**Hand-over after the visit to the county housing authority**

The authority runs a joint tender for its own lock shop and those of the school and transit districts. They lose days waiting for outside locksmiths. They want an automatic key cutting machine for the bench: type a code on its own screen, clamp a blank, get a cut key, and brush off the burr at the same machine. No computer beside it. We would build 150 a year.

**Keys.** Cylinder and vehicle keys, single- and double-sided, with cuts up to 40 mm from the shoulder. Their high-security keys have cuts turned 20° to either side. The machine must also read the cuts of an existing key. Cut depth is to be within 0.05 mm of the code, and a five-cut key done within a minute.

**Stock they keep.** Cutting wheels 60.33 × 6.35 mm, bore 9.53, 90° edge; brushes 76 × 12 mm, bore 12.7. Caretakers change wheels themselves with hand tools.

**Place.** A bench bay 350 mm wide, 500 deep and 600 high. Two people carry it, so 40 kg at most. Some operators sit, others stand. They will put 3 N m on anything that can be tightened by hand.

**Connections.** 120 V, 500 W, IEC 60320 C14 inlet. A 9-pin serial socket for their code software and a 15-pin accessory socket.

**Surroundings.** Brass chips and dust all day, and none may reach the electrics. Exposed metal is earthed, and one switch stops every drive.

**Money.** The tender ceiling is $6,500 a machine, so we need a factory cost near $2,600, with tooling spread over the first year.

**Who makes it.** A general machine builder with turning, milling, grinding, sheet metal, welding and assembly. Its regular suppliers do castings, mouldings, forgings, extrusions, gears, heat treatment, coatings, circuit boards and cable sets.

## Design

**What the cut asks for**

The wheel sets the loads. A 1/3 hp motor at 1,725 rpm gives 250 W / 181 rad/s = 1.4 N m and drives the 60 mm wheel at 5.4 m/s. Its peak is 2.8 N m, so a jammed wheel pushes on the key with 2.8 / 0.030 = 93 N. I use that as the load case for slides, vise and frame, downward or horizontal.

Three movements are needed: along the key, into the key, and a turn of 20° each way.

**Turning the cut without moving it**

I could turn the vise or the wheel. If the vise turns, a cut 40 mm from its axis rises by 40 × sin 20° = 13.7 mm, and I need a vertical slide to follow it. So the wheel turns. The swivel axis runs front to back through the wheel's centre, at the key's height of 233 mm, and the cut stays in place at any angle.

The motor could ride on the head. It weighs 6.5 kg and is 146 mm long. Coupled straight to the wheel, its middle is at least 73 mm off the axis: 6.5 × 9.81 × 0.073 = 4.7 N m, more than the 4 N m I allow the swivel. So the motor stands still behind the head and a V-belt twists by up to 20° over 186 mm. The brush goes on the other end of the same drive, on the motor's shaft, and needs no motor of its own. That serves the cost aim.

The belt runs 1:1 on 40 mm pulleys. Peak torque needs 2.8 / 0.020 = 140 N between its runs; I tension each to 100 N. Both runs pass through the swivel hub. Their outer corners lie √(32.5² + 22²) = 39 mm from the axis, so the hub's bore is 86 mm and its two bearings are 100 × 125 × 13. They sit in both faces of a 30 mm aluminium upright.

A bronze wheel of 60 teeth and a steel worm turn the hub. The stepper's 0.42 N m at 1.7 A gives 0.42 × 60 × 0.32 = 8 N m at standstill, if the worm is 32 % efficient; the 1.5 A set on its driver leaves 7. The 4.8° lead angle should hold the head without a brake. Backlash of 0.2 mm at 60 mm radius is 0.19°. A flag on the bronze wheel passes a centre sensor and meets hard stops at 22°.

The spindle is 42CrMo4 in two 6001 bearings 30 mm apart, with the pulley between them. The near bearing sees 93 × 42.5 / 30 + 100 = 232 N, which is little for its size. The wheel's 9.52 mm spigot is ground in the same holding as the bearing seat, because run-out goes straight into cut depth.

**Two slides under the deck**

A toothed belt on a 20-tooth, 2 mm pulley moves 40 mm a turn, or 0.2 mm a full step. That is four times the permitted error. A 2 mm lead screw gives 0.01 mm. I buy steppers whose shafts are the screws, with anti-backlash nuts. At 30 % efficiency, 200 N of thrust takes 200 × 0.002 / 2π / 0.3 = 0.21 N m of the motor's 0.55 at 2 A, or 0.41 at the 1.5 A set on its driver.

Travel along the key is 60 mm: 40 for the cuts and the rest to run the vise clear for loading. Travel toward the wheel is 28 mm. It ends on a steel screw set to leave 0.3 mm between jaws and wheel.

Each slide runs on two 12 mm shafts with four ball bushes. The key is 111 mm above the upper shafts, and the bushes there are 36 mm apart. A horizontal 93 N loads each by 93 × 111 / 36 / 2 = 143 N; the downward case adds under 80 N. They carry 410 N.

The same force acts 211 mm above the 10 mm bed, a moment of 20 N m. Two 4 mm steel stays tie the lower slide to the upright, so that this doesn't bend the bed.

**Holding and reading the key**

The vise has two O1 jaws, hardened to 54 HRC and ground. The pair turns to four sides: two ledges for single-sided keys and two ribbed ones for the grooves of double-sided keys. A knob on an M8 stud at 3 N m pulls 3 / (0.2 × 0.008) = 1.9 kN. A 30° bevel on the lower jaw wedges it against a step in the base, so it returns to the same place.

To read a key, the machine feeds it against the standing wheel and senses the contact. The vise therefore stands on a phenolic pedestal while the wheel is earthed. Steel sleeves carry the pedestal's bolt load, because laminate creeps. A shoulder gauge and a tip gauge place the key, each with a sensor that blocks cutting. An M5 thumb screw locks the tip gauge's rod. At 3 N m it sees 3 / (0.2 × 0.005) / 14.2 = 211 MPa, where an M3 would see 994. Its 3 kN press on 8 mm² of a flat on the rod, about 370 MPa, which quenched and tempered 42CrMo4 takes.

**Keeping brass out**

The slides' post passes through a 54 × 90 mm opening in the deck. A soft felt rim round it wipes the underside of the table, which covers the opening at both ends of travel. A second felt wipes the round plate in the polished front of the tower. The brush runs in a welded pocket, and a 58 mm disc on its arbor covers the arbor's slot. Behind every cooling slot sticks a pad of polyester filter fleece, 1.5 mm thick, because dust would fall through the roof's slots and drift in at the others. The rear panel's other openings are closed by the sockets, the inlet's bracket and the card cover.

The supply, relays and controller lie on the bed behind a partition. Mains leads come round by the top and the left; 24 V and signal leads pass the partition on the right. Moving leads hang in clipped loops, and the vise lead has a plug under the pedestal, so vise, table and deck come off without cutting a wire. A relay and a contactor in series feed the cutter motor. The contactor drops out if the processor stops pulsing or the shoulder gauge is up.

Paint and anodising insulate. So toothed washers under their screws bond the head's cover, the card cover and the rear pocket. The paint is masked under the guard's thumb screw, and the anodising under the earth lug inside the hub, whose front is the round plate.

**Making 150**

A $30,000 mould would add $200 to each machine in the first year. So the covers are 1.5 mm steel, laser-cut, folded and powder coated, with inside radii equal to the thickness. Posts and bars are sawn. Slide blocks, end plates and the head block are milled aluminium; the slide blocks' paired bores are made in one set-up. Round parts are turned, and only faces that run, locate or grip are ground. Bearings, shafts, steppers, display, supply and switchgear are bought.

**Building and servicing it**

The upper slide is built first, then the lower one around it. That unit and the finished upright with its head go on the bed, followed by most of the electrics and the motor. The endless belt passes over the head block's outer cheek and through the hub. The motor's bridge moves 5 mm forward to fit the belt and 11 mm back to tension it. Then come mirror panel, deck, vise, brush pocket, sides, roof and screen.

To change the wheel, the operator undoes one thumb screw, lifts the guard, and uses two spanners on the left-hand nut and the spindle's flats.

**Against the tender**

- Bay 350 × 500 × 600: met in size without the hood asked for below; to be checked with it, open and closed. Over screw heads, rear pocket and the screen at its highest tilt it is 313 × 423 × 531. The brush and the switch are reached from the right, where 350 − 313 leaves 37 mm at most, so the bay must be open on that side. We must ask the authority whether it is.
- 40 kg: met by estimate, at 32 to 35 kg without the hood; to be weighed with it.
- Cylinder and vehicle keys, single- and double-sided: the jaws have ledges and ribs for them; their grip is to be tested on the authority's blanks.
- Codes typed without a computer: the touch screen and processor are there; their software is to be written and tried.
- Cuts to 40 mm: met. The wheel reaches from 2 to 62 mm from the shoulder, the jaws back the blade from 5 to 43, and the withdrawn tip gauge leaves 46 free.
- 20° each way: met, with stops at 22°.
- 0.05 mm depth: to be tested. There are no encoders, so a lost step shows only at the next homing.
- Reading keys: to be tested.
- One minute: to be timed. A cut takes about 0.4 s along, 1.3 s to turn, 1.6 s in and 0.4 s out, so five take 19 s.
- Their wheels and brushes: both fit. Wheel change with hand tools: met. The brush's window is only 63 to 78 mm high for a 76 mm brush, so changing it from outside is to be tested.
- 3 N m on hand controls: met for the clamp, whose stud sees about 130 MPa, for the tip gauge's M5 lock screw, at 211, and for the guard's M6 screw, at 3 / (0.2 × 0.006) / 20.1 = 124, where an M4 would see 427. Twist governs the M5, with √3 × 3,000 / (π / 16 × 4.25³) = 345 MPa, so both screws must be ordered in class 5.8, which yields at 400. Missed at the tip gauge's handle: its M3 thread would see the 994 MPa above, so it must be fixed without a thread. The other knobs are to be tested.
- 120 V, C14 inlet and both sockets: met. 500 W: to be measured, as the motor alone draws 504 VA.
- Sitting and standing: met; the screen tilts from 16° to 56° back.
- Dust: to be tested in brass, and the motor for heat behind the filters. Their pads lap over all cooling slots by at least 2 mm: the tightest cover 63.5 mm with 68. A weak spot is the belt's window in the round plate, 19.5 × 54 mm, which opens into the tower above the electrics. Only the belt baffle shields it, with a gap of 4 mm below. A felt strip must close that gap, and the test in brass must look there too.
- Earthing: missed at the vise, which must stay insulated to sense contact and carries only a 24 V signal; we must ask the authority whether it accepts that. Missed too at the table and the screen's case, which must get leads of their own; how these follow the slides and the screen's tilt is to be worked out. Missed too at the painted belt baffle, which a hand can touch once the guard is off; one of its screws must get a toothed washer. Elsewhere leads, straps, toothed washers and masked seats are provided; continuity is to be tested.
- One switch: met, by a two-pole rocker. It is no emergency-stop button, and the wheel coasts because it has no brake. A latching stop button on the front must cut the mains to every drive; its place and its leads are to be worked out.
- $2,600: not costed; parts, labour and tooling spread over 150 machines must be priced before release. Folded covers, the shared motor and bought screw steppers serve it.

The wheel stands 5 mm out of its cover, and the guard has no switch, so a hand can reach the turning wheel. A clear hood over vise and wheel must keep every drive off while open and stay locked until the wheel stops; its room and cost are to be worked out, and the safety assessment must look at it. The model below has no hood, no stop button, no felt strip or toothed washer at the belt baffle, no thread-free handle on the tip gauge and no earth leads for the table and the screen's case yet; these hold up its release.

design.py (build123d, millimetres) builds the pieces and their assembly, and ends with product, the parts list, where each made piece names the folder of its shop programs. Its other words: bodies: what moves as one, the first standing still; joins: how the copies of a body hold; joints: a tree, each at 0 in the pose drawn; stops: copies that meet at the end of a range; couples: gears, screws, belts and cables; followers: pushed along until they touch; springs: their two ends; cables: drawn only; order: each copy with the way it comes from, and how far; show: about six seconds of the product at work; bends: pressed aside as the other moves; yearly: how many are made in a year; spec: the ratings, loads, sizes and flows of such a product; drives: what moves each axis; tools: tool points with their payload; unit: two parts of one bought reducer or screw. Part 1 of 5:

FILE: design.py
"""Automatic key cutting machine: a vise on two stacked slides, a swivelling cutter head, a side brush and a touch screen.
x runs from the front to the back, -y is the operator's right. A piece is built about the origin of the unit that it belongs to."""

import collections
import functools
import math

from build123d import *


X, Y, Z = Vector(1, 0, 0), Vector(0, 1, 0), Vector(0, 0, 1)
BOTH = (-1, 1)


def at(x, y, z, way=Z):
    """A place whose z axis points along way: the seat of a screw's head, the mouth of a hole."""
    return Plane((x, y, z), z_dir=way).location


def sunk(places, depth):
    return [place * Pos(0, 0, -depth) for place in places]


def behind(places, depth):
    """The same places seen from the far side of a wall."""
    return [place * Pos(0, 0, -depth) * Rot(180, 0, 0) for place in places]


def within(unit, places):
    return [unit * place for place in places]


def span(size, middle=0):
    return middle - size / 2, middle + size / 2


# Threads, fits and sheet
PITCH = {3: 0.5, 4: 0.7, 5: 0.8, 6: 1, 8: 1.25}
FINE_PITCH = 1  # M8 sensors and the M10 spindle nut
CLEAR = {3: 3.4, 4: 4.5, 5: 5.5, 6: 6.6, 8: 9}
HEAD_ROOM = {3: 6.5, 4: 8, 5: 10}
CLINCH_HOLE = {3: 4.2, 4: 5.4, 6: 8.75}
LEAD_IN, PRESS, BOND = 0.5, 0.015, 0.1  # chamfer; a bearing's seat under its size; gap for retaining compound
SHEET, HEAVY_SHEET, FOIL = 1.5, 3, 0.5  # inside bend radii equal the thickness
SEAM = 0.2
DOWEL, DOWEL_TIGHT, DOWEL_SLIP, DOWEL_DEPTH = 6, 5.97, 6.05, 8.5  # pressed into one piece, a slip fit in the other

# Housing
DEPTH = 406
BASE_HALF, TOWER_HALF = 154, 139
FOOT_H, CREASE_Z, DECK_Z = 12, 109, 158
TOWER_X, EAVES_Z, ROOF_SLOPE, ROOF_CREASE = 193, 360, 9.5, 387  # behind the crease the roof is level
ROOF_RISE = math.tan(math.radians(ROOF_SLOPE))
ROOF_TOP = EAVES_Z + (ROOF_CREASE - TOWER_X) * ROOF_RISE
ROOF = Pos(TOWER_X, 0, EAVES_Z) * Rot(0, -ROOF_SLOPE, 0)
FLANK = (BASE_HALF - TOWER_HALF) / (DECK_Z - CREASE_Z)
BASE_IN, TOWER_IN, BACK_IN = BASE_HALF - SHEET, TOWER_HALF - SHEET, DEPTH - SHEET
LEDGE_Y, RELIEF_Z, RELIEF_W, DECK_HALF = 121, 153.5, 2.5, 136  # the sides fold in under the deck
BED_T = 10
BED_Z = FOOT_H + BED_T
POST_W, FRONT_POST_D, REAR_POST_D, FRONT_POST_TOP, REAR_POST_TOP = 12, 16, 12, 355, 386
POST_Y, FRONT_POST_X, REAR_POST_X = TOWER_IN - POST_W / 2, TOWER_X + SHEET + FRONT_POST_D / 2, BACK_IN - REAR_POST_D / 2
BAR_HALF = TOWER_IN - POST_W
FRONT_TIE_Z, REAR_TIE_Z, WAIST_Z, SKIRT_Z, BACK_SCREW_Z, MIRROR_ZS = 340, 374, 181, 100, 203, (168, 325)
REAR_BAR_Z = (ROOF_TOP - SHEET - 25, ROOF_TOP - SHEET)
BED_EDGE_Z = FOOT_H + BED_T / 2
BED_SCREWS = [at(x, s * BASE_HALF, BED_EDGE_Z, s * Y) for s in BOTH for x in (25, DEPTH / 2, 397)]
WAIST_SCREWS = [at(x, s * TOWER_HALF, WAIST_Z, s * Y) for s in BOTH for x in (FRONT_POST_X, REAR_POST_X)]
TIE_SCREWS = [at(x, s * TOWER_HALF, z, s * Y) for s in BOTH for x, z in ((FRONT_POST_X, FRONT_TIE_Z), (REAR_POST_X, REAR_TIE_Z))]
SKIRT_SCREWS = [at(REAR_POST_X, s * BASE_HALF, SKIRT_Z, s * Y) for s in BOTH]
DECK_SCREWS = [at(x, s * 130, DECK_Z) for s in BOTH for x in (31, 168)]
FRONT_SCREWS = [at(0, s * 110, BED_EDGE_Z, -X) for s in BOTH]
MIRROR_SCREWS = [at(TOWER_X, s * POST_Y, z, -X) for s in BOTH for z in MIRROR_ZS]
BACK_SCREW_Y = 133
BACK_TOP_SCREWS = [at(DEPTH, s * 96, 384.5, X) for s in BOTH]
BACK_POST_SCREWS = [at(DEPTH, s * BACK_SCREW_Y, BACK_SCREW_Z, X) for s in BOTH]
BACK_BED_SCREWS = [at(DEPTH, s * 60, BED_EDGE_Z, X) for s in BOTH]
BACK_SCREWS = BACK_TOP_SCREWS + BACK_POST_SCREWS + BACK_BED_SCREWS
ROOF_SCREWS = [at(REAR_POST_X, s * 108, ROOF_TOP) for s in BOTH]
POST_SCREWS = [at(x, s * POST_Y, FOOT_H, -Z) for x in (FRONT_POST_X, REAR_POST_X) for s in BOTH]
FEET = [at(x, s * 133, FOOT_H) for x in (25, 378) for s in BOTH]
FOOT_SEAT = 3.4
VENT_PITCH, VENT_W, VENT_L, VENT_COUNT, VENT_ROWS, ROOF_VENT_AT = 12.7, 5.5, 25.4, 12, (61, 124, 332), 178.5
SIDE_VENT_X, SIDE_VENT_Z, SIDE_VENT_W, SIDE_VENT_LS = 334, 61, 5, (25.4, 44.5, 63.5, 44.5, 25.4)
GILL, GILL_STEP, GILL_COUNT = ((314, 356), (321, 338.5), (321, 320.5)), 20, 3
WINDOW_X, WINDOW_Z, WINDOW_TOPS, WINDOW_R = (275, 365), 172, (235, 250), 18
TRIM_L, TRIM_W, TRIM_X = 200, 42, 2
ROCKER, ROCKER_RIM, ROCKER_FACE, ROCKER_CUT, ROCKER_DEPTH = (220, 327), (18, 33), (15, 26), (13.5, 29), 18
ROCKER_TABS = [at(4 * s, 7 * t, -ROCKER_DEPTH) * Rot(180, 0, 0) for t in BOTH for s in BOTH]
# Rear panel
POCKET_Y, POCKET_W, POCKET_SPAN, POCKET_D, POCKET_Z = -44, 47, 69, 10, (199, 275)
POCKET_NOTCH, POCKET_SCREW_Z = (25, 35), 209
POCKET_SCREW = [at(DEPTH + POCKET_D + SHEET, POCKET_Y, POCKET_SCREW_Z, X)]
CODE_CARD = (43, 58, 0.8)  # a printed one, which stands in the pocket
HATCH_Y, HATCH_Z, HATCH_W, HATCH_H = 53, 229, 68, 78
HATCH_SCREWS = [at(DEPTH + SHEET, HATCH_Y + s * 29, HATCH_Z, X) for s in BOTH]
PLATE_Y, PLATE_Z, PLATE_W, PLATE_H = -45, 168.5, 116, 37
MEMORY_Z, MEMORY_SIZE, MEMORY_HOLES, MEMORY_GAP, BOARD_T = 218, (54, 118), (43.5, 107.5), 6, 1.6
MEMORY = Plane((BACK_IN - MEMORY_GAP - BOARD_T, HATCH_Y, MEMORY_Z), x_dir=Y, z_dir=X).location
MEMORY_SCREWS = [at(DEPTH, HATCH_Y + s * MEMORY_HOLES[0] / 2, MEMORY_Z + t * MEMORY_HOLES[1] / 2, X) for s in BOTH for t in BOTH]
MEMORY_PLUG = (0, 43)
DA15_Z, DA15_SPAN, DE9_Z, DE9_SPAN = 172.5, 33.3, 87, 25  # D-sub shells A and E, IEC 60807-3
INLET_Y, INLET_Z, INLET_CUT = 103, 56, (27.5, 32)  # IEC 60320 C14 with fuse drawer
INLET_WINDOW, INLET_BRACKET_W, INLET_BRACKET_TOP, INLET_FOOT_X = (36, 35, 95), 42, 100, 383
INLET_CHEEK = (34, 10)  # depth at the bed and at the top
INLET_SCREWS = [at(390, INLET_Y + s * 11, BED_Z + SHEET) for s in BOTH]
DA15 = Plane((BACK_IN, HATCH_Y, DA15_Z), x_dir=Y, z_dir=X).location
DE9 = Plane((BACK_IN - SHEET, INLET_Y, DE9_Z), x_dir=Y, z_dir=X).location
INLET = Plane((BACK_IN, INLET_Y, INLET_Z), x_dir=Y, z_dir=X).location
JACK_SCREWS = [port * Pos(s * span / 2, 0, SHEET) for port, span in ((DE9, DE9_SPAN), (DA15, DA15_SPAN)) for s in BOTH]

# Screen: its stand in the roof's frame, its case about the pivot
STAND_T, STAND_HALF, LIP_HALF, LIP_H = 2, 104, 91, 11
FIN = (((5, 4.5), (62.5, 79), (131, 131)), ((131, 131), (149.5, 136.5), (168, 137)), ((168, 137), (181.5, 126), (179.5, 109.5)), ((179.5, 109.5), (156.5, 57.5), (158, 4.5)))
STAND_FRONT_SCREWS = [at(11, s * 90, STAND_T) for s in BOTH]
STAND_REAR_SCREWS = [at(148, s * 90, STAND_T) for s in BOTH]
PIVOT, SCREEN_TILT, TILT_RANGE = (292, 0, 462), 41, (-25, 15)
SCREEN = Pos(*PIVOT) * Rot(0, SCREEN_TILT, 0)
CASE_D, CASE_W, CASE_H, CASE_END_T = 50, 202, 130, 10
CASE_SCREW_Y = (CASE_W - CASE_END_T) / 2
GLASS_W, GLASS_H, GLASS_UP = 112, 70, 10
DISPLAY_SCREWS = [at(-CASE_D / 2, s * 78, z, -X) for s in BOTH for z in (-38, 49)]
CASE_BACK_SCREWS = [at(CASE_D / 2, s * CASE_SCREW_Y, t * 59, X) for s in BOTH for t in BOTH]
CASE_FLOOR_SCREWS = [at(x, s * CASE_SCREW_Y, -CASE_H / 2, -Z) for s in BOTH for x in (-12, 5)]
LEDGE_W, LEDGE_OUT, LEDGE_LIP = 90, 13, 12
LEDGE_SCREWS = [at(-12, s * 30, -CASE_H / 2 - SHEET, -Z) for s in BOTH]
STOP_R, STOP_SLOT = 14.5, 6  # a screw's head in an arc under each knob ends the tilt
KNOB_D, KNOB_H, KNOB_LOBES, KNOB_STUD = 57, 22, 5, 12
RIBBON_Y, RIBBON_CORES, RIBBON_PITCH, RIBBON_Z, RIBBON_AT = -28, 12, 2.5, -52, 148
RIBBON_SLOT = (38, 7)  # passes the cable's plug; a split grommet then grips the cable
ROOF_GROMMET, CASE_GROMMET = ROOF * Pos(RIBBON_AT, RIBBON_Y, STAND_T) * Rot(0, 0, 90), SCREEN * Plane((CASE_D / 2, RIBBON_Y, RIBBON_Z), x_dir=Y, z_dir=X).location

# Slides, under the deck
SPACING_RANGE, DEPTH_RANGE, LEAD = (-58, 2), (-13, 15), 2  # the depth ends with the jaws 0.3 short of the wheel
VISE_X, VISE_Y, SPACING_Z, DEPTH_Z = 74, 36, 83, 122
SLIDE_X = VISE_X + sum(DEPTH_RANGE) / 2
SHAFT_D, BUSH_D, BUSH_L, END_T, BUFFER_H = 12, 21, 30, 12, 3
BUSH_SEAT, BUSH_PLAY = BUSH_D + BOND / 2, 0.01  # a set screw closes each slit bush on its shaft, and it is bonded as set
SADDLE_SIZE, SPACING_SPREAD = (124, 80, 30), 80
CARRIAGE_SIZE, CARRIAGE_TOP, DEPTH_SPREAD = (66, 84), 142, 56
SADDLE_TOP = SPACING_Z + SADDLE_SIZE[2] / 2
SADDLE, CARRIAGE, VISE = Pos(SLIDE_X, VISE_Y, SPACING_Z), Pos(VISE_X, VISE_Y, DEPTH_Z), Pos(VISE_X, VISE_Y, 0)
SPACING_ENDS = [VISE_Y + end + s * (SADDLE_SIZE[1] / 2 + BUFFER_H) for s, end in zip(BOTH, SPACING_RANGE)]
DEPTH_ENDS = [VISE_X + end + s * (CARRIAGE_SIZE[0] / 2 + BUFFER_H) for s, end in zip(BOTH, DEPTH_RANGE)]
SPACING_L, DEPTH_L = (ends[1] - ends[0] + 2 * END_T for ends in (SPACING_ENDS, DEPTH_ENDS))
# An end plate's origin is the shafts' middle on its inner face; z points outward, y up
SPACING_PLATES = [Plane((SLIDE_X, y, SPACING_Z), x_dir=-s * X, z_dir=s * Y).location for s, y in zip(BOTH, SPACING_ENDS)]
DEPTH_PLATES = [Plane((x, VISE_Y, DEPTH_Z), x_dir=s * Y, z_dir=s * X).location for s, x in zip(BOTH, DEPTH_ENDS)]
SPACING_DROP, DEPTH_DROP, PLATE_UP, PLATE_RIM = SPACING_Z - BED_Z, DEPTH_Z - SADDLE_TOP, 23, 12
SENSOR_D, SENSOR_L, SENSOR_NUT, SENSOR_GAP, SENSOR_ROOM = 8, 22, 4, 2, (17, 12)
SENSOR_REACH = END_T + BUFFER_H - SENSOR_GAP
# The depth axis homes away from the wheel: its sensor stands on its tail in the end plate and enters a slot in the carriage. Toward the wheel it ends on a steel screw.
SPACING_SENSOR, DEPTH_SENSOR, DEPTH_BUMP = at(30, 13, END_T), at(0, 16, 0, -Z), Pos(-30, 15, 0)
SENSOR_SLOT = (-CARRIAGE_SIZE[0], SENSOR_REACH + SENSOR_NUT + SENSOR_GAP - BUFFER_H - CARRIAGE_SIZE[0] / 2), span(SENSOR_ROOM[0]), (CARRIAGE_TOP - DEPTH_Z - SENSOR_ROOM[1], CARRIAGE_TOP - DEPTH_Z), 3.2
STEADY_BEARING = (8, 16, 5)  # 688
NEMA_SIDE, NEMA_PILOT, NEMA_HOLES = 42.3, 22, [(s * 15.5, t * 15.5) for s in BOTH for t in BOTH]  # NEMA 17 face
NUT_FLANGE, NUT_T, NUT_BARREL, NUT_CIRCLE, NUT_RECESS = 25.4, 3.5, 12.7, 19, 7
NUT_HOLES = [Rot(0, 0, a) * Pos(NUT_CIRCLE / 2, 0, 0) for a in (45, 135, 225, 315)]
SPACING_NUT, DEPTH_NUT = at(0, SADDLE_SIZE[1] / 2 - NUT_RECESS, 0, Y), at(CARRIAGE_SIZE[0] / 2 - NUT_RECESS, 0, 0, X)
SADDLE_CBORE, MOTOR_CBORE = 8, 4
RISER_SIZE, RISER_R, REGISTER, CABLE_BORE = (24, 28), 3.5, 2, 13.5
RISER_BOLTS = [(s * 7.5, t * 9.5) for s in BOTH for t in BOTH]


def plate_screws(spread, drop):
    return [at(s * (spread / 2 - 4), -drop, END_T / 2, -Y) for s in BOTH]


def plate_dowels(spread, drop):
    return [at(s * (spread / 2 + 5), -drop, END_T / 2, -Y) for s in BOTH]


def shaft_screws(spread):
    return [at(s * (spread / 2 + PLATE_RIM), 0, END_T / 2, s * X) for s in BOTH]


def bush_screws(way, spread, length):
    return [Pos(way * (t * (length - BUSH_L) / 2) + Z.cross(way) * (s * spread / 2)) * at(0, 0, -SADDLE_SIZE[2] / 2, -Z) for t in BOTH for s in BOTH]


SPACING_SCREWS = [p * q for p in SPACING_PLATES for q in sunk(plate_screws(SPACING_SPREAD, SPACING_DROP), -BED_T)]
SPACING_DOWELS = [p * q for p in SPACING_PLATES for q in plate_dowels(SPACING_SPREAD, SPACING_DROP)]
DEPTH_SCREWS = [p * q for p in DEPTH_PLATES for q in sunk(plate_screws(DEPTH_SPREAD, DEPTH_DROP), SADDLE_CBORE - SADDLE_SIZE[2])]
DEPTH_DOWELS = [p * q for p in DEPTH_PLATES for q in plate_dowels(DEPTH_SPREAD, DEPTH_DROP)]
MOTOR_SCREWS = [at(x, y, MOTOR_CBORE, -Z) for x, y in NEMA_HOLES]

# Table and vise, about the stud's axis
WIPER_Y, WIPER_OUT, WIPER_IN, WIPER_T = 8, (68, 102), (54, 90), 6
FELT_T, FELT_W, FELT_SQUEEZE = 5, 5, 0.3  # both felts are soft wool felt, SAE F-13, 0.18 g/cm3
WIPER_HOLES = [at(s * 30.5, t * 33, 0, -Z) for s in BOTH for t in BOTH]
WIPER_SCREWS = within(Pos(SLIDE_X, WIPER_Y, DECK_Z - SHEET), WIPER_HOLES)
TABLE_SIZE, TABLE_R, TABLE_EDGE, TABLE_Z, TABLE_TOP = (120, 154), 8, 2, DECK_Z + WIPER_T + FELT_T - FELT_SQUEEZE, 178
PEDESTAL_X, PEDESTAL_HALF, PEDESTAL_Z, PEDESTAL_TOP, PEDESTAL_RIM, PEDESTAL_R, PEDESTAL_EDGE = (-39, 17), 36, 177, 222, 2, 3.5, 1
BOLT_SEAT_Z, BASE_Z, JAW_Z, BASE_STEP = 192, 209, 223, 4
# The lower jaw stands on a land at the step and on a sloping lip at the wheel's side, so that the clamp wedges it against the step
WEDGE_H, WEDGE_ANGLE, BASE_LAND, FLOOR_Z, NOSE_X, NOSE_HALF = 2, 30, 4, JAW_Z - 0.5, 19.5, 16.5
WEDGE_SLOPE = math.tan(math.radians(WEDGE_ANGLE))
BASE_SCREWS = [at(x, y, JAW_Z - 5) for x, y in ((-28, -10), (-28, 10), (11.5, 0))]
JAW, JAW_R, KEY_Z, KEY_T, JAW_TOP = 38, 1, 233, 2, 257
JAW_LEDGES, RIB_H, RIB_TIP = (3.6, 3, 6), 0.5, 8  # side A, side B and the two V sides, whose ribs enter a double-sided key's groove and end short of the tip gauge
# On sides A and B the key's back lies against a step as long as the jaw. Its top is the V sides' ledge; turned to them, the jaw's feet sink as far into the base
STEP_H, JAW_FOOT = 1, (15, 11)
JAW_NOTCH = (8.5, JAW), (-JAW, 1.5 - JAW / 2), (KEY_Z, 246), 2.2
# The upper jaw slides on the ground flats of the lower one's pad, which takes the tilt of a key gripped at one edge; the pad's corners are rounder than the pocket's, and stand clear
PAD_H, PAD_R, ROOM_R, PAD_PLAY = 14, 5, 3.5, 0.05
STUD_D, SPRING_OD, SPRING_WIRE, SPRING_Z, SPRING_TOP = 10, 14, 1, 237, 249
COLLAR_D, COLLAR_H, CLAMP_SHANK, CLAMP_HEAD, CLAMP_HEAD_H, CLAMP_H, CLAMP_FLUTES = 16, 3, 17.5, 35, 11, 37, 10
CLAMP_TURNS = 16  # two free the key; after four the jaws lift over the step and turn on the stud to another side; after all of them the knob is off
ROD_D, ROD_PILOT, ROD_THREAD, HANDLE_D, HANDLE_L = 4, 5, 6, 6, 17
TIP_X, TIP_BLOCK, TIP_POST, TIP_FOOT_TOP, TIP_TOP = 14, (2, 19, -41.5, -26.5), (8, -33.5), 228.9, 240  # the foot lies outside the circle that the jaws sweep
TIP_TRAVEL, TIP_HEAD, TIP_FLAT = 9, (10, 5), 4  # the head's flat runs 0.1 over the foot, which leaves the rod 2 degrees of roll
TIP_BLADE, TIP_NOSE = ((2.2, 4.9), (-0.6, 0.4), (-TIP_HEAD[1] - 6.5, -TIP_HEAD[1])), 0.3  # reaches in between the jaws, 0.4 over the ledge, to meet a short key's tip
TIP_LOCK_Y, TIP_SEAT_DEPTH, TIP_LOCK_L, TIP_LOCK_TURNS = (TIP_BLOCK[2] + TIP_POST[1]) / 2, 0.5, 8, (1, 8)  # a flat-pointed thumb screw presses on a flat along the rod; one turn frees the rod, eight the screw
TIP_SCREW = [at(6, -29.5, BASE_Z + 4.5, -Z)]
GAUGE_PIVOT, GAUGE_Y, GAUGE_T, LUG_W, LUG_Z = (22, 210), 20, 4, 9.5, (188, 214.5)  # low enough to pass under the wheel
GAUGE_RANGE, GAUGE_BORE = (-8, 180), 3.5  # it comes down on the key's blade, however narrow; with no key its flank meets the vise base
GAUGE_FLANK = [((y * math.sin(math.radians(-GAUGE_RANGE[0])) + PEDESTAL_X[1] - GAUGE_PIVOT[0]) / math.cos(math.radians(GAUGE_RANGE[0])), y) for y in (21, 4)]
GAUGE_OUTLINE = ((4.5, 0), (5, 5), (5, 31), (-3, 31), (-3, 25.5), (1.9, 25.5), (1.9, 21), *GAUGE_FLANK, (-4.5, 0))
GAUGE_HEAD, LEVER_AT, LEVER_SEAT, LEVER_L = (9, 11), 20, 5, 25
LUG_GRIP = 6
LUG_SCREWS = [at(PEDESTAL_X[1] + LUG_GRIP, GAUGE_Y + GAUGE_T + LUG_W / 2, z, X) for z in (193, 201)]
TIP_SENSOR, GAUGE_SENSOR, PROBE_D, PROBE_L = at(13, -30, TIP_FOOT_TOP), at(16.5, GAUGE_Y + GAUGE_T / 2, 193, X), 4, 25
CONTACT, CONTACT_D, CONTACT_L = at(-20, 14, BASE_Z), 3, 16  # its plunger presses on the vise base
# The plug hangs on the pedestal's leads, and is turned and pushed home by hand before the pedestal is set down over it
CONNECTOR_D, SOCKET_H, SOCKET_TAIL, PLUG_H, SOCKET_ROOM, PLUG_ROOM = 10, 7, 8, 7, 16, 13
SLEEVE_D, SLEEVE_HEAD = 7, (9, 1)  # a steel sleeve round each riser bolt takes its preload past the laminate
KEY_BACK, KEY_W, SHOULDER_Y = JAW / 2 - JAW_LEDGES[0], 8.5, GAUGE_Y + GAUGE_T
KEY_CUTS = ((5.9, 6.9, 18), (10.2, 6.3, 0), (14.5, 7.2, -20), (18.8, 5.9, 0), (23.1, 6.6, 0))  # from the shoulder, root depth, angle

# Head, about the wheel's centre: y along the spindle
SPINDLE_X, HEAD_TILT, SWIVEL = 138.5, 18, 20
HEAD = Pos(SPINDLE_X, 0, KEY_Z) * Rot(HEAD_TILT, 0, 0)
CUTTER_D, CUTTER_T, CUTTER_BORE, CUTTER_FLAT, CUTTER_TEETH = 60.33, 6.35, 9.53, 1.12, 72  # 2 3/8 x 1/4 x 3/8 inch wheel, 90 degrees
ARBOR_PITCH, WASHER_D, WASHER_T, ARBOR_END = 25.4 / 24, 22, 2, 15  # 3/8-24 UNF, left-hand
WASHER_SEAT, ARBOR_RELIEF = 1.4, 2  # the spigot runs on under the outer washer, and stops short of the nut
SPIGOT_D, SPIGOT_NECK_D, SPIGOT_NECK_W = 9.52, 9, 1  # centres the wheel's 3/8 inch bore: ground with the bearing seat, to a relief at the flange
SPANNER, SPANNER_L = 6.9, 6  # flats for a 7 mm spanner, which holds the spindle while the wheel is changed
PLATE_X, ROUND_PLATE_D = 52, 130
COVER_X, COVER_Y, COVER_Z, COVER_NOTCH = -25, (-61, 25), (-31.5, 40), (-8, 22)
GAUGE_ROOM = (7.5, 20)  # the opening widens below, where the tilted head passes the lowered gauge
GUARD_X, GUARD_Y, GUARD_LOW = -5.5, -56, -15
THUMB_SCREW = [at(1, -49, COVER_Z[1] + SHEET)]
BLOCK_X, BLOCK_HALF, BLOCK_Y, FORK_Y, FORK_X = -19.5, 18, (-46.5, -8.5), (-35, -20), 26
FORK_R, WEB_HALF, WEB_X, BLOCK_FOOT = 5.5, 11, 40, (37, 18)  # the outer cheek ends short of the hub, so that an endless belt slips over it
SPINDLE_BEARING, SPINDLE_D, SPINDLE_SEAT = (12, 28, 8), 12.005, 28.02  # 6001, k5 and G7
WAVE_WASHER, SPACER_D = (23, 27.6, 0.3, 1.4), 16.5  # bore, outside, sheet and working height: 40 N of preload
BLOCK_SCREWS = [at(PLATE_X + 8, s * 11, t * 11, X) for s in BOTH for t in BOTH]
BLOCK_DOWELS = [at(PLATE_X, s * 11, 0, X) for s in BOTH]
BLOCK_EARTH = Plane((PLATE_X + 8, 0, 0), x_dir=Y, z_dir=X).location
LEAF_X, LEAF_W, LEAF_GAP, LEAF_PRESS = 26, 8, 8, 0.4  # a bronze leaf on the spindle's end earths the wheel
LEAF_POST = at(LEAF_X, BLOCK_Y[0], 0, -Y)
COVER_SCREWS = [at(x, -41, COVER_Z[0], -Z) for x in (18, 35)]
BAFFLE_SCREWS = [at(24, BLOCK_Y[1] + SHEET, s * 11, Y) for s in BOTH]
BAFFLE_TAB = (34, 48)  # stands in a slot of the cover's top, under the guard
BELT_Y, BELT_H, PULLEY_PITCH, PULLEY_OD, PULLEY_W, FLAT_R = sum(FORK_Y) / 2, 6, 40, 44, 13, 5.5
GROOVE_W, GROOVE_ANGLE, GROOVE_ROOT = 8.5, 34, 26  # section Z, ISO 4183
# Swivel drive, behind the mirror
UPRIGHT_X, UPRIGHT_T, UPRIGHT_HALF, UPRIGHT_TOP = 197.5, 30, 77, 311
UPRIGHT_BACK = UPRIGHT_X + UPRIGHT_T
SWIVEL_FELT_T, SWIVEL_FELT_W = UPRIGHT_X - TOWER_X - SHEET, 7
STAY_T, STAY_XS, STAY_ZS, STAY_RIM, STAY_KNEE = 4, (55, 118, 208), (50, 108), 12, (138, 63)
STAY_HOLES = [(x, STAY_ZS[0]) for x in STAY_XS] + [(STAY_XS[2], STAY_ZS[1])]
STAY_YS = -UPRIGHT_HALF - STAY_T, UPRIGHT_HALF
STAY_PLATE_SCREWS = [at(x, y, z, -Y) for y in STAY_YS for x, z in STAY_HOLES[:2]]
STAY_UPRIGHT_SCREWS = [at(x, s * (UPRIGHT_HALF + STAY_T), z, s * Y) for s in BOTH for x, z in STAY_HOLES[2:]]
HUB_BEARING, HUB_BORE, HUB_FLOOR, HUB_SHOULDER, HUB_L = (100, 125, 13), 86, 8, 107, 40.5
HUB = HEAD * Pos(PLATE_X, 0, 0)
HUB_FRONT = SPINDLE_X + PLATE_X
UPRIGHT_SCREWS = [at(UPRIGHT_X + UPRIGHT_T / 2, y, FOOT_H, -Z) for y in (-62, 0, 62)]
UPRIGHT_DOWELS = [at(UPRIGHT_X + UPRIGHT_T / 2, s * 40, BED_Z, -Z) for s in BOTH]
MODULE, WHEEL_TEETH, WHEEL_W, BACKLASH, WORM_D, WORM_L, WORM_X = 2, 60, 10, 0.2, 24, 32, 243
HELIX = math.degrees(math.asin(MODULE / WORM_D))
WHEEL_D, WORM_LEAD = (size * MODULE / math.cos(math.radians(HELIX)) for size in (WHEEL_TEETH, math.pi))
WORM_Z = KEY_Z - (WHEEL_D + WORM_D) / 2
WHEEL_BACK, WHEEL_CIRCLE = WORM_X + WHEEL_W / 2 - HUB_FRONT, 93
WHEEL_SCREWS = [Rot(a, 0, 0) * at(WHEEL_BACK, 0, WHEEL_CIRCLE / 2, X) for a in (-30, 30, 90, 150, 210, 270)]
WORM_BEARING, WORM_SPAN, WORM_END, WORM_BLOCK = (8, 22, 7), 76, UPRIGHT_HALF - 17, (12, 42, 15)  # 608
WORM = Plane((WORM_X, 0, WORM_Z), x_dir=Z, z_dir=Y).location
WORM_BLOCKS = [Plane((WORM_X, s * WORM_SPAN / 2, WORM_Z), x_dir=X, z_dir=s * Y).location for s in BOTH]
WORM_BLOCK_SCREWS = [at(WORM_BLOCK[2], s * 16, WORM_BLOCK[0] / 2, X) for s in BOTH]
WORM_PLATE, WORM_PLATE_T = Plane((WORM_X, UPRIGHT_HALF, WORM_Z), x_dir=X, z_dir=Y).location, 8
COUPLING_GRIP, COUPLING_SCREWS = 9.5, ((3.5, 5), (2, 20))  # each set screw's flat and place
WORM_PLATE_SCREWS = [at(-30.5, s * 14, WORM_PLATE_T) for s in BOTH]
FLAG_R, FLAG_W, STOP_HALF, STOP_W, STOP_BACK, CENTRE_SENSOR_Z = 92, 10, 38, 112, 266, 297
STOP_SCREWS = [at(UPRIGHT_X + UPRIGHT_T / 2, s * 30, UPRIGHT_TOP + HEAVY_SHEET) for s in BOTH]
PARTITION_TOP = 132
PARTITION_SCREWS = [at(UPRIGHT_BACK + SHEET, s * 65, z, X) for s in BOTH for z in (50, 115)]
GROMMET_Y, GROMMET_Z, MAINS_Z, GROMMET_HOLE = 102, 62, 76.7, 20  # 24 V and signals pass on the right, mains alone on the left
GROMMETS = [at(UPRIGHT_BACK + SHEET, s * GROMMET_Y, z, X) for s, z in zip(BOTH, (GROMMET_Z, MAINS_Z))]

# Motor and brush
BRUSH_X, BRUSH_Z, BRUSH_D, BRUSH_Y, BRUSH_T, BRUSH_BORE = 325, 229, 76, -110, 12, 12.7
LINER_X, LINER_Z, LINER_Y, LINER_FRAME = (275, 381), (171, 272), -98.5, ((260, 386), (164, 280))
ARBOR_SLOT, SLINGER = (39, 23), (58, 2, 8.5)  # the slot leaves room for the belt's take-up, and the collar's disc covers it
LINER_SCREWS = [at(x, -TOWER_HALF, z, -Y) for x in (266.5, 374.5) for z in (183, 265)]
MOTOR_D, MOTOR_L, MOTOR_FACE, MOTOR_HEIGHT, MOTOR_SHAFT = 120, 146, -14, 67, 48
MOTOR = Plane((BRUSH_X, MOTOR_FACE, BRUSH_Z), x_dir=X, z_dir=-Y).location
MOTOR_FEET = [(s * 44.5, -MOTOR_L / 2 + t * 21.5) for s in BOTH for t in BOTH]  # NEMA 42 foot
MOTOR_GLAND, GLAND_D = at(-35, -75, -118, -Y), 12  # its mouth, under the bridge's top
ARBOR_Y, ARBOR_SLEEVE = -42, (24, 20)
BRIDGE_X, BRIDGE_Y, BRIDGE_FOOT, BRIDGE_TOP = (271, 379), (-25, 130), 22, BRUSH_Z - MOTOR_HEIGHT
BRIDGE_SHIFT = (-5, 11)  # forward to roll the belt on, back to tension it: 21 mm of belt beyond its nominal length
BRIDGE_T = 4  # the motor sways on it at 45 Hz, well above its speed
BRIDGE_SCREWS = [at(x, y + s * 14.5, BED_Z + BRIDGE_T) for s, y in zip(BOTH, BRIDGE_Y) for x in (292, 358)]
# A screw in a block on the bed pushes the bridge's right leg back, nearly in the belt's plane
TENSION_L, TENSION_BLOCK = 30, (12, 32, 25)
TENSION_SCREW = at(BRIDGE_X[0] - TENSION_L, BRIDGE_Y[0] + BRIDGE_T / 2, BED_Z + 16, -X)
TENSIONER = Pos(BRIDGE_X[0] - TENSION_L + BRIDGE_SHIFT[1] + TENSION_BLOCK[0] / 2, TENSION_SCREW.position.Y, BED_Z)
TENSION_THREAD, TENSION_FEET = [TENSIONER.inverse() * TENSION_SCREW * Pos(0, 0, -BRIDGE_SHIFT[1])], [at(0, s * 10, 0, -Z) for s in BOTH]
TENSIONER_SCREWS = within(TENSIONER, sunk(TENSION_FEET, -BED_T))
MOTOR_BOLTS = [MOTOR * at(x, -MOTOR_HEIGHT - BRIDGE_T, z, -Y) for x, z in MOTOR_FEET]

# Electrics, on the bed behind the partition
SUPPLY, SUPPLY_HOLES = Pos(329.5, 29.5, BED_Z) * Rot(0, 0, 180), [(s * 52.5, t * 38.5) for s in BOTH for t in BOTH]
SUPPLY_SCREWS = [SUPPLY * at(x, y, -BED_T, -Z) for x, y in SUPPLY_HOLES]
RELAY, RELAY_HOLES = Pos(296, 102.5, BED_Z), [at(s * 23.8, 0, 3) for s in BOTH]
CONTACTOR, CONTACTOR_HOLES = Pos(245, 30, BED_Z), [at(0, s * 22, 2) for s in BOTH]
SIDE_EARTH_X, SIDE_EARTH_Z, LUG_T, LOCK_T = 237, 60, 0.75, 0.5
EARTH = [Pos(373, INLET_Y + k * 12, BED_Z) * Rot(0, 0, 180) for k in (-1, 0, 1)] + [Pos(SIDE_EARTH_X, s * 80, BED_Z) * Rot(0, 0, 90 * s) for s in BOTH]
EARTH_STUDS = [Plane((SIDE_EARTH_X, s * BASE_HALF, SIDE_EARTH_Z), x_dir=Z, z_dir=-s * Y).location for s in BOTH]
LINER_STUD, LINER_EARTH = Plane((266.5, -TOWER_IN, 224), x_dir=-Z, z_dir=Y).location, Pos(249, -80, BED_Z) * Rot(0, 0, -90)
ROOF_STUD, ROOF_EARTH = ROOF * Pos(60, 66, 0) * Rot(180, 0, 0), Plane((UPRIGHT_BACK, 66, 272), x_dir=Z, z_dir=X).location
TAB, RECEPTACLE = (4.8, 0.8, 8), (7, 3.6, 18)  # flat tabs to IEC 61210, and the insulated receptacle that locks on each
INLET_PINS = ((-7, 3), (7, 3), (0, 7))
INLET_TABS = [Plane((x, y, -24), x_dir=Y, z_dir=-Z).location for x, y in INLET_PINS]
CONTACTOR_TABS = {name: Pos(x, y, 28) for name, x, y in (("line", 7, 11), ("load", -7, 11), ("plus", -5, -11), ("minus", 5, -11))}

# Cable clips. A clip's origin is its seat under the cable, which runs along y; its screw lies toward x
Clip = collections.namedtuple("Clip", "host d place")
CLIP_BAND, CLIP_GRIP, PILLAR_H, VISE_LANE = 1.2, 2.6, 50, -GROMMET_Y - 4.5


def clip(host, d, seat, way, screw_side):
    return Clip(host, d, Plane(seat, x_dir=screw_side, z_dir=way).location)


SADDLE_BACK, DEPTH_LEAD_Y = SLIDE_X + SADDLE_SIZE[0] / 2, VISE_Y - 14
VISE_CLIPS = [clip("Carriage", 4, (VISE_X + 28.5, VISE_Y - 37, CARRIAGE_TOP), Z, -X), clip("Bed", 4, (170, VISE_LANE, BED_Z), Z, -Y)]
SLIDE_CLIPS = [clip("Saddle", 7, (SADDLE_BACK, VISE_Y - 33, SPACING_Z + 2.5), X, -Z), clip("Bed", 7, (150, 60, BED_Z), Z, X), clip("Bed", 7, (130, 118, BED_Z), Z, Y)]
LOOM_CLIPS = [clip("Bed", 9, (182, s * 45, BED_Z), Z, -X) for s in BOTH[::-1]]
DEPTH_HOME_CLIPS = [clip("Depth end plate", 3, (DEPTH_ENDS[0] - END_T, DEPTH_LEAD_Y, DEPTH_Z - 16), -X, Y)] + [clip("Saddle", 3, (SLIDE_X + s * 17, DEPTH_LEAD_Y, SADDLE_TOP - SADDLE_SIZE[2]), -Z, Y) for s in BOTH]
SWIVEL_HOME_CLIPS = [clip("Stop bracket", 3, (STOP_BACK, -48, CENTRE_SENSOR_Z + 6), X, -Z)] + [clip("Upright", 3, (217, -UPRIGHT_HALF, z), -Y, -X) for z in (262, 170)]
SWIVEL_MOTOR_CLIPS = [clip("Chip partition", 4, (UPRIGHT_BACK + SHEET, y, 124), X, -Z) for y in (50, -30)]
STRAP_CLIP = clip("Upright", 3, (UPRIGHT_BACK, PARTITION_SCREWS[1].position.Y, 188), X, Y)
MAINS_CLIPS = ([clip("Stop bracket", 7, (224, s * 48, UPRIGHT_TOP + HEAVY_SHEET), Z, X) for s in BOTH] + [clip("Front post", 7, (FRONT_POST_X + 11.5, BAR_HALF, z), -Y, -X) for z in (280, 205)]
               + [clip("Clip pillar", 7, (x, GROMMET_Y, BED_Z + PILLAR_H), Z, Y) for x in (247, 337)])
CONTACTOR_CLIP, CORD_CLIP = clip("Clip pillar", 5, (CONTACTOR.position.X, 68, BED_Z + PILLAR_H), Z, X), clip("Motor bridge", 7, ((MOTOR * MOTOR_GLAND).position.X, BRIDGE_Y[1] - BRIDGE_T, 108), -Y, X)
CLIPS = VISE_CLIPS + SLIDE_CLIPS + LOOM_CLIPS + DEPTH_HOME_CLIPS + SWIVEL_HOME_CLIPS + SWIVEL_MOTOR_CLIPS + MAINS_CLIPS + [STRAP_CLIP, CONTACTOR_CLIP, CORD_CLIP]


def clip_holes(host=None, unit=Pos()):
    """The screws' holes of all clips, or of those on one piece, in that piece's coordinates."""
    return [unit.inverse() * c.place * Pos(c.d / 2 + 8, 0, 0) for c in CLIPS if host in (None, c.host)]


CLIP_PILLARS, POST_CLIP_HOLES = sunk(clip_holes("Clip pillar"), PILLAR_H), clip_holes("Front post", Pos(FRONT_POST_X, POST_Y, 0))
UPRIGHT_BACK_THREADS = sunk(PARTITION_SCREWS + clip_holes("Chip partition"), SHEET) + [ROOF_EARTH]
BOARD_SIZE, BOARD_HOLES, BOARD_GAP = (130, 96), [(s * 60, t * 43) for s in BOTH for t in BOTH], 10
BOARD = Pos(321, -98, BED_Z + BOARD_GAP)
BOARD_POSTS = [BOARD * Pos(x, y, -BOARD_GAP) for x, y in BOARD_HOLES]
SOCKETS = {"supply": (44, 41), "spacing motor": (-44, 41), "depth motor": (-16, 41), "swivel motor": (12, 41), "spacing home": (-47, -42), "depth home": (-34, -42),
           "swivel home": (-21, -42), "vise": (-4, -42), "contactor": (16, -42), "relay": (28, -42), "serial": (59, 20), "memory": (44, -42), "display": (59, -14)}


def roof_under(x):
    """Height of the roof's underside."""
    return min(EAVES_Z + (x - TOWER_X) * ROOF_RISE - SHEET * math.hypot(1, ROOF_RISE), ROOF_TOP - SHEET)


def flank_y(z):
    return BASE_HALF - (z - CREASE_Z) * FLANK


# ---------------------------------------------------------------- features

UP, DOWN = (Align.CENTER, Align.CENTER, Align.MIN), (Align.CENTER, Align.CENTER, Align.MAX)
CUT = Mode.SUBTRACT


def block(xs, ys, zs, radius=0, mode=Mode.ADD):
    """A box between coordinates, its upright edges rounded."""
    with Locations((sum(xs) / 2, sum(ys) / 2, min(zs))):
        box = Solid.make_box(*(abs(b - a) for a, b in (xs, ys, zs)), Plane((-abs(xs[1] - xs[0]) / 2, -abs(ys[1] - ys[0]) / 2, 0)))
        add(box.fillet(radius, box.edges().filter_by(Axis.Z)) if radius else box, mode=mode)


def drill(places, d, depth, lead_in=0):
    with Locations(*places):
        Cylinder(d / 2, depth, align=DOWN, mode=CUT)
        if lead_in:
            Cone(d / 2, d / 2 + lead_in, lead_in, align=DOWN, mode=CUT)


def tap(places, d, depth):
    """A blind thread, its core hole three pitches deeper."""
    drill(places, d, depth)
    drill(places, d - PITCH[d], depth + 3 * PITCH[d])


def counterbore(seats, d, depth, sink):
    """Room for a cap screw whose head lies sink deep."""
    drill(seats, CLEAR[d], depth)
    drill(sunk(seats, -sink), HEAD_ROOM[d], sink)


def folded(points, t=SHEET):
    """The section of folded sheet: one face runs through the points, the metal lies to their left, and the inside radii equal t."""
    points = [Vector(*p) for p in points]
    ways = [(b - a).normalized() for a, b in zip(points, points[1:])]
    lefts = [Z.cross(way) for way in ways]
    other = [p + (a + b) * (t / (1 + a.dot(b))) for p, a, b in zip(points, lefts[:1] + lefts, lefts + lefts[-1:])]
    face = Face(Wire.make_polygon(points + other[::-1]))
    for k in range(1, len(points) - 1):
        outer, inner = (points[k], other[k]) if ways[k - 1].cross(ways[k]).Z > 0 else (other[k], points[k])
        for corner, radius in ((outer, 2 * t), (inner, t)):
            face = face.fillet_2d(radius, [face.vertices().sort_by_distance(corner)[0]])
    return face if face.normal_at().Z > 0 else -face


def fold(plane, points, ends, t=SHEET):
    """Folded sheet whose section lies on the plane, between two offsets along its normal."""
    extrude(plane.offset(min(ends)) * folded(points, t), amount=abs(ends[1] - ends[0]), dir=plane.z_dir)


def spin(profile, axis=Axis.Z):
    """Revolves an outline of (radius, place along the axis)."""
    corners = [(r, 0, z) if axis == Axis.Z else (z, 0, r) for r, z in profile]
    revolve(Face(Wire.make_polygon(corners)), axis)


def corners_at(sketch, *points):
    return [sketch.vertices().sort_by_distance((*p, 0))[0] for p in points]


ACROSS = Plane((0, 0, 0), x_dir=X, z_dir=-Y)  # sketches in x and z; offsets run toward -y


# ---------------------------------------------------------------- housing

def side_blank():
    """The right side with what both sides have: skirt, sloping flank, deck ledge, tower wall and vents."""
    ledge_z, root = DECK_Z - SHEET, (-flank_y(RELIEF_Z), RELIEF_Z)
    with BuildPart() as side:
        fold(Plane.YZ, [root, (-BASE_HALF, CREASE_Z), (-BASE_HALF, FOOT_H)], (0, DEPTH))
        fold(Plane.YZ, [(-LEDGE_Y, ledge_z), (-flank_y(ledge_z), ledge_z), root], (2 * SHEET + SEAM, TOWER_X - RELIEF_W))
        fold(Plane.YZ, [(-TOWER_HALF, ROOF_TOP), (-TOWER_HALF, DECK_Z), root], (TOWER_X, DEPTH))
        with Locations(ROOF):
            Box(2 * DEPTH, 3 * BASE_HALF, 60, align=UP, mode=CUT)
        with BuildSketch(ACROSS.offset(BASE_HALF)):
            for k, length in enumerate(SIDE_VENT_LS):
                with Locations((SIDE_VENT_X + (k - 2) * VENT_PITCH, SIDE_VENT_Z)):
                    SlotOverall(length, SIDE_VENT_W, rotation=90)
        extrude(amount=-SHEET, mode=CUT)
        drill(BED_SCREWS[:3] + WAIST_SCREWS[:2] + TIE_SCREWS[:2] + SKIRT_SCREWS[:1], CLEAR[4], SHEET)
        drill(sunk(DECK_SCREWS[:2], SHEET), CLINCH_HOLE[4], SHEET)
        drill(behind(EARTH_STUDS[:1], 0), 4, SHEET)  # a flush stud for the side's earth lead, masked from the coat
    return side.part


def make_right_side():
    with BuildPart() as side:
        add(side_blank())
        with BuildSketch(ACROSS.offset(TOWER_HALF)) as openings:
            Polygon((WINDOW_X[0], WINDOW_Z), (WINDOW_X[1], WINDOW_Z), (WINDOW_X[1], WINDOW_TOPS[1]), (WINDOW_X[0], WINDOW_TOPS[0]), align=None)
            fillet(openings.vertices().group_by(Axis.Y)[0], WINDOW_R)
            for k in range(GILL_COUNT):
                SlotArc(Edge.make_three_point_arc(*((x + k * GILL_STEP, z + k * GILL_STEP * ROOF_RISE) for x, z in GILL)), SIDE_VENT_W)
            with Locations(ROCKER):
                Rectangle(*ROCKER_CUT)
        extrude(amount=-SHEET, mode=CUT)
        drill(LINER_SCREWS, CLEAR[4], SHEET)
    return side.part


def make_left_side():
    with BuildPart() as side:
        mirror(side_blank(), Plane.XZ)
    return side.part


def end_outline(top, half_top):
    """The housing's section inside the sides, from the bed's underside up."""
    inset = SHEET + SEAM
    half = [(BASE_HALF - inset, FOOT_H), (BASE_HALF - inset, CREASE_Z - SEAM), *half_top]
    half = half + [(half[-1][0], top)] * (top > half[-1][1])
    return half + [(-y, z) for y, z in half[::-1]]


def make_deck():
    """Deck and front wall in one."""
    with BuildPart() as deck:
        fold(ACROSS, [(TOWER_X - SEAM, DECK_Z), (0, DECK_Z), (0, RELIEF_Z)], span(2 * DECK_HALF))
        with BuildSketch(Plane.YZ):
            Polygon(*end_outline(RELIEF_Z, [(flank_y(RELIEF_Z) - SHEET - 2 * SEAM, RELIEF_Z)]), align=None)
        extrude(amount=SHEET)
        block(span(WIPER_IN[0], SLIDE_X), span(WIPER_IN[1], WIPER_Y), (DECK_Z - SHEET, DECK_Z), 4, CUT)
        drill(DECK_SCREWS + FRONT_SCREWS, CLEAR[4], SHEET)
        drill(WIPER_SCREWS, CLEAR[3], SHEET)
    return deck.part


def dsub_cutout(screw_span):
    RectangleRounded(screw_span - 6, 10.5, 2.5)
    with GridLocations(screw_span, 1, 2, 1):
        Circle(1.6)


def make_rear_panel():
    with BuildPart() as panel:
        with BuildSketch(Plane.YZ.offset(BACK_IN)):
            Polygon(*end_outline(roof_under(BACK_IN) - SEAM, [(TOWER_IN - SEAM, DECK_Z - SEAM)]), align=None)
            with Locations(*[(0, z) for z in VENT_ROWS]), GridLocations(VENT_PITCH, 1, VENT_COUNT, 1):
                SlotOverall(VENT_L, VENT_W, rotation=90, mode=CUT)
            with Locations((HATCH_Y, HATCH_Z)):
                RectangleRounded(HATCH_W - 24, HATCH_H - 18, 3, mode=CUT)
            with Locations((INLET_Y, sum(INLET_WINDOW[1:]) / 2)):
                RectangleRounded(INLET_WINDOW[0], INLET_WINDOW[2] - INLET_WINDOW[1], 1.5, mode=CUT)
        extrude(amount=SHEET)
        with BuildSketch(Plane(DA15)):
            dsub_cutout(DA15_SPAN)
        extrude(amount=SHEET, mode=CUT)
        drill(BACK_SCREWS, CLEAR[4], SHEET)
        drill(MEMORY_SCREWS, CLEAR[3], SHEET)
        drill(sunk(HATCH_SCREWS, SHEET), CLINCH_HOLE[3], SHEET)
        drill(sunk(POCKET_SCREW, POCKET_D + SHEET), CLINCH_HOLE[4], SHEET)
    return panel.part


def make_roof():
    section = [(ROOF.inverse() * Pos(x, 0, z)).position for x, z in ((DEPTH, ROOF_TOP), (ROOF_CREASE, ROOF_TOP), (TOWER_X, EAVES_Z))]
    with BuildPart() as roof:
        fold(ACROSS, [(p.X, p.Z) for p in section], span(2 * (TOWER_IN - SEAM)))
        with BuildSketch():
            with Locations((ROOF_VENT_AT, 0)), GridLocations(1, VENT_PITCH, 1, VENT_COUNT):
                SlotOverall(VENT_L, VENT_W)
            with Locations((RIBBON_AT, RIBBON_Y)):
                SlotOverall(*RIBBON_SLOT, rotation=90)
        extrude(amount=-SHEET, mode=CUT)
        drill(within(ROOF.inverse(), ROOF_SCREWS) + sunk(STAND_FRONT_SCREWS, STAND_T), CLEAR[4], SHEET)
        drill(sunk(STAND_REAR_SCREWS, STAND_T), CLINCH_HOLE[4], SHEET)
        drill(behind([ROOF.inverse() * ROOF_STUD], 0), 4, SHEET)  # a flush stud for the roof's earth lead, masked from the coat
    return roof.part


def make_mirror_panel():
    with BuildPart() as panel:
        block((TOWER_X, TOWER_X + SHEET), span(2 * (TOWER_IN - SEAM)), (DECK_Z - 6, roof_under(TOWER_X) - SEAM))
        drill([at(TOWER_X, 0, KEY_Z, -X)], ROUND_PLATE_D + 2, SHEET)
        drill(MIRROR_SCREWS, CLEAR[4], SHEET)
    return panel.part

def make_side_trim():
    with BuildPart() as trim:
        with BuildSketch() as outline:
            Polygon((0, -TRIM_W / 2), (TRIM_L + 4, 0), (0, TRIM_W / 2), align=None)
            fillet(outline.vertices(), 0.5)
        extrude(amount=FOIL)
    return trim.part


def make_rating_plate():
    with BuildPart() as plate:
        block(span(PLATE_W), span(PLATE_H), (0, FOIL), 1)
    return plate.part


def make_card_cover():
    with BuildPart() as cover:
        block((DEPTH, DEPTH + SHEET), span(HATCH_W, HATCH_Y), span(HATCH_H, HATCH_Z))
        fillet(cover.edges().filter_by(Axis.X), 1)
        drill(HATCH_SCREWS, CLEAR[3], SHEET)
    return cover.part


def make_rear_pocket():
    (a, b), (c, d), out = span(POCKET_SPAN, POCKET_Y), span(POCKET_W - 2 * SHEET, POCKET_Y), DEPTH + POCKET_D
    (w, deep), top = POCKET_NOTCH, POCKET_Z[1]
    with BuildPart() as pocket:
        fold(Plane.XY, [(DEPTH, b), (DEPTH, d), (out, d), (out, c), (DEPTH, c), (DEPTH, a)], POCKET_Z)
        with BuildSketch(Plane.YZ.offset(out)), Locations((POCKET_Y, top)):
            Polygon((-w / 2, -deep), (w / 2, -deep), (w / 2, -6), (w / 2 + 4, 0), (-w / 2 - 4, 0), (-w / 2, -6), align=None)
        extrude(amount=SHEET, mode=CUT)
        drill(POCKET_SCREW, CLEAR[4], SHEET)
    return pocket.part


def make_inlet_bracket():
    """Its two cheeks stand on the bed and take a plug's push; the rear panel takes the pull."""
    (a, b), gap = span(INLET_BRACKET_W, INLET_Y), 2 * SHEET + 1
    root, (toe, tip) = BACK_IN - gap - 0.5, (BACK_IN - depth for depth in INLET_CHEEK)
    with BuildPart() as bracket:
        fold(ACROSS, [(INLET_FOOT_X, BED_Z), (BACK_IN, BED_Z), (BACK_IN, INLET_BRACKET_TOP)], span(INLET_BRACKET_W - 2 * gap, -INLET_Y))
        fold(Plane.XY, [(root, a), (BACK_IN, a), (BACK_IN, b), (root, b)], (BED_Z + gap, INLET_BRACKET_TOP))
        with BuildSketch(ACROSS.offset(-a - SHEET), ACROSS.offset(-b)):
            Polygon((toe, BED_Z), (root, BED_Z), (root, INLET_BRACKET_TOP), (tip, INLET_BRACKET_TOP), (toe, BED_Z + 10), align=None)
        extrude(amount=SHEET, dir=-Y)
        with BuildSketch(Plane(DE9)):
            dsub_cutout(DE9_SPAN)
            with Locations((0, INLET_Z - DE9_Z)):
                RectangleRounded(*INLET_CUT, 1)
        extrude(amount=SHEET, mode=CUT)
        drill(INLET_SCREWS, CLEAR[4], SHEET)
    return bracket.part


def trough(xs, zs, radius):
    """A section in x and z with round lower corners."""
    with BuildSketch() as section:
        Polygon((xs[0], zs[0]), (xs[1], zs[0]), (xs[1], zs[1]), (xs[0], zs[1]), align=None)
        fillet(section.vertices().group_by(Axis.Y)[0], radius)
    return section.sketch


LINER_MOUTH, LINER_TOP = -TOWER_IN + SHEET, LINER_Z[1] + SHEET


def make_brush_liner():
    """Floor and walls of the pocket behind the side's window. With its back and frame it is welded dust-tight, so that nothing reaches the controller below."""
    (x0, x1), z0 = LINER_X, LINER_Z[0]
    with BuildPart() as liner:
        with BuildSketch(ACROSS.offset(-LINER_Y)):
            add(trough((x0 - SHEET, x1 + SHEET), (z0 - SHEET, LINER_TOP), WINDOW_R + SHEET))
            add(trough(LINER_X, (z0, LINER_TOP), WINDOW_R), mode=CUT)
        extrude(amount=LINER_Y - LINER_MOUTH)
    return liner.part


def make_liner_back():
    with BuildPart() as back:
        fold(Plane.YZ, [(LINER_Y, LINER_Z[0]), (LINER_Y, LINER_TOP), (LINER_MOUTH, LINER_TOP)], LINER_X)
        fillet(back.edges().filter_by(Axis.Y).group_by(Axis.Z)[0], WINDOW_R)
        with BuildSketch(ACROSS.offset(-LINER_Y)), Locations((BRUSH_X + sum(BRIDGE_SHIFT) / 2, BRUSH_Z)):
            SlotOverall(*ARBOR_SLOT)
        extrude(amount=SHEET, mode=CUT)
    return back.part


def make_liner_frame():
    with BuildPart() as frame:
        with BuildSketch(ACROSS.offset(-LINER_MOUTH)):
            add(trough(*LINER_FRAME, 3))
            add(trough((LINER_X[0], WINDOW_X[1] + 1), LINER_Z, WINDOW_R), mode=CUT)
        extrude(amount=SHEET)
        drill(sunk(LINER_SCREWS, SHEET), CLINCH_HOLE[4], SHEET)
        drill(behind([LINER_STUD], 0), 4, SHEET)  # a flush stud for the liner's earth lead, masked from the coat
    return frame.part


def make_chip_partition():
    with BuildPart() as partition:
        with BuildSketch(Plane.YZ.offset(UPRIGHT_BACK)):
            half = [(BASE_IN - 2, BED_Z + 1), (BASE_IN - 2, CREASE_Z), (flank_y(PARTITION_TOP) - 4, PARTITION_TOP)]
            Polygon(*half, *[(-y, z) for y, z in half[::-1]], align=None)
        extrude(amount=SHEET)
        drill(PARTITION_SCREWS + clip_holes("Chip partition"), CLEAR[4], SHEET)
        drill(GROMMETS, GROMMET_HOLE, SHEET)
    return partition.part
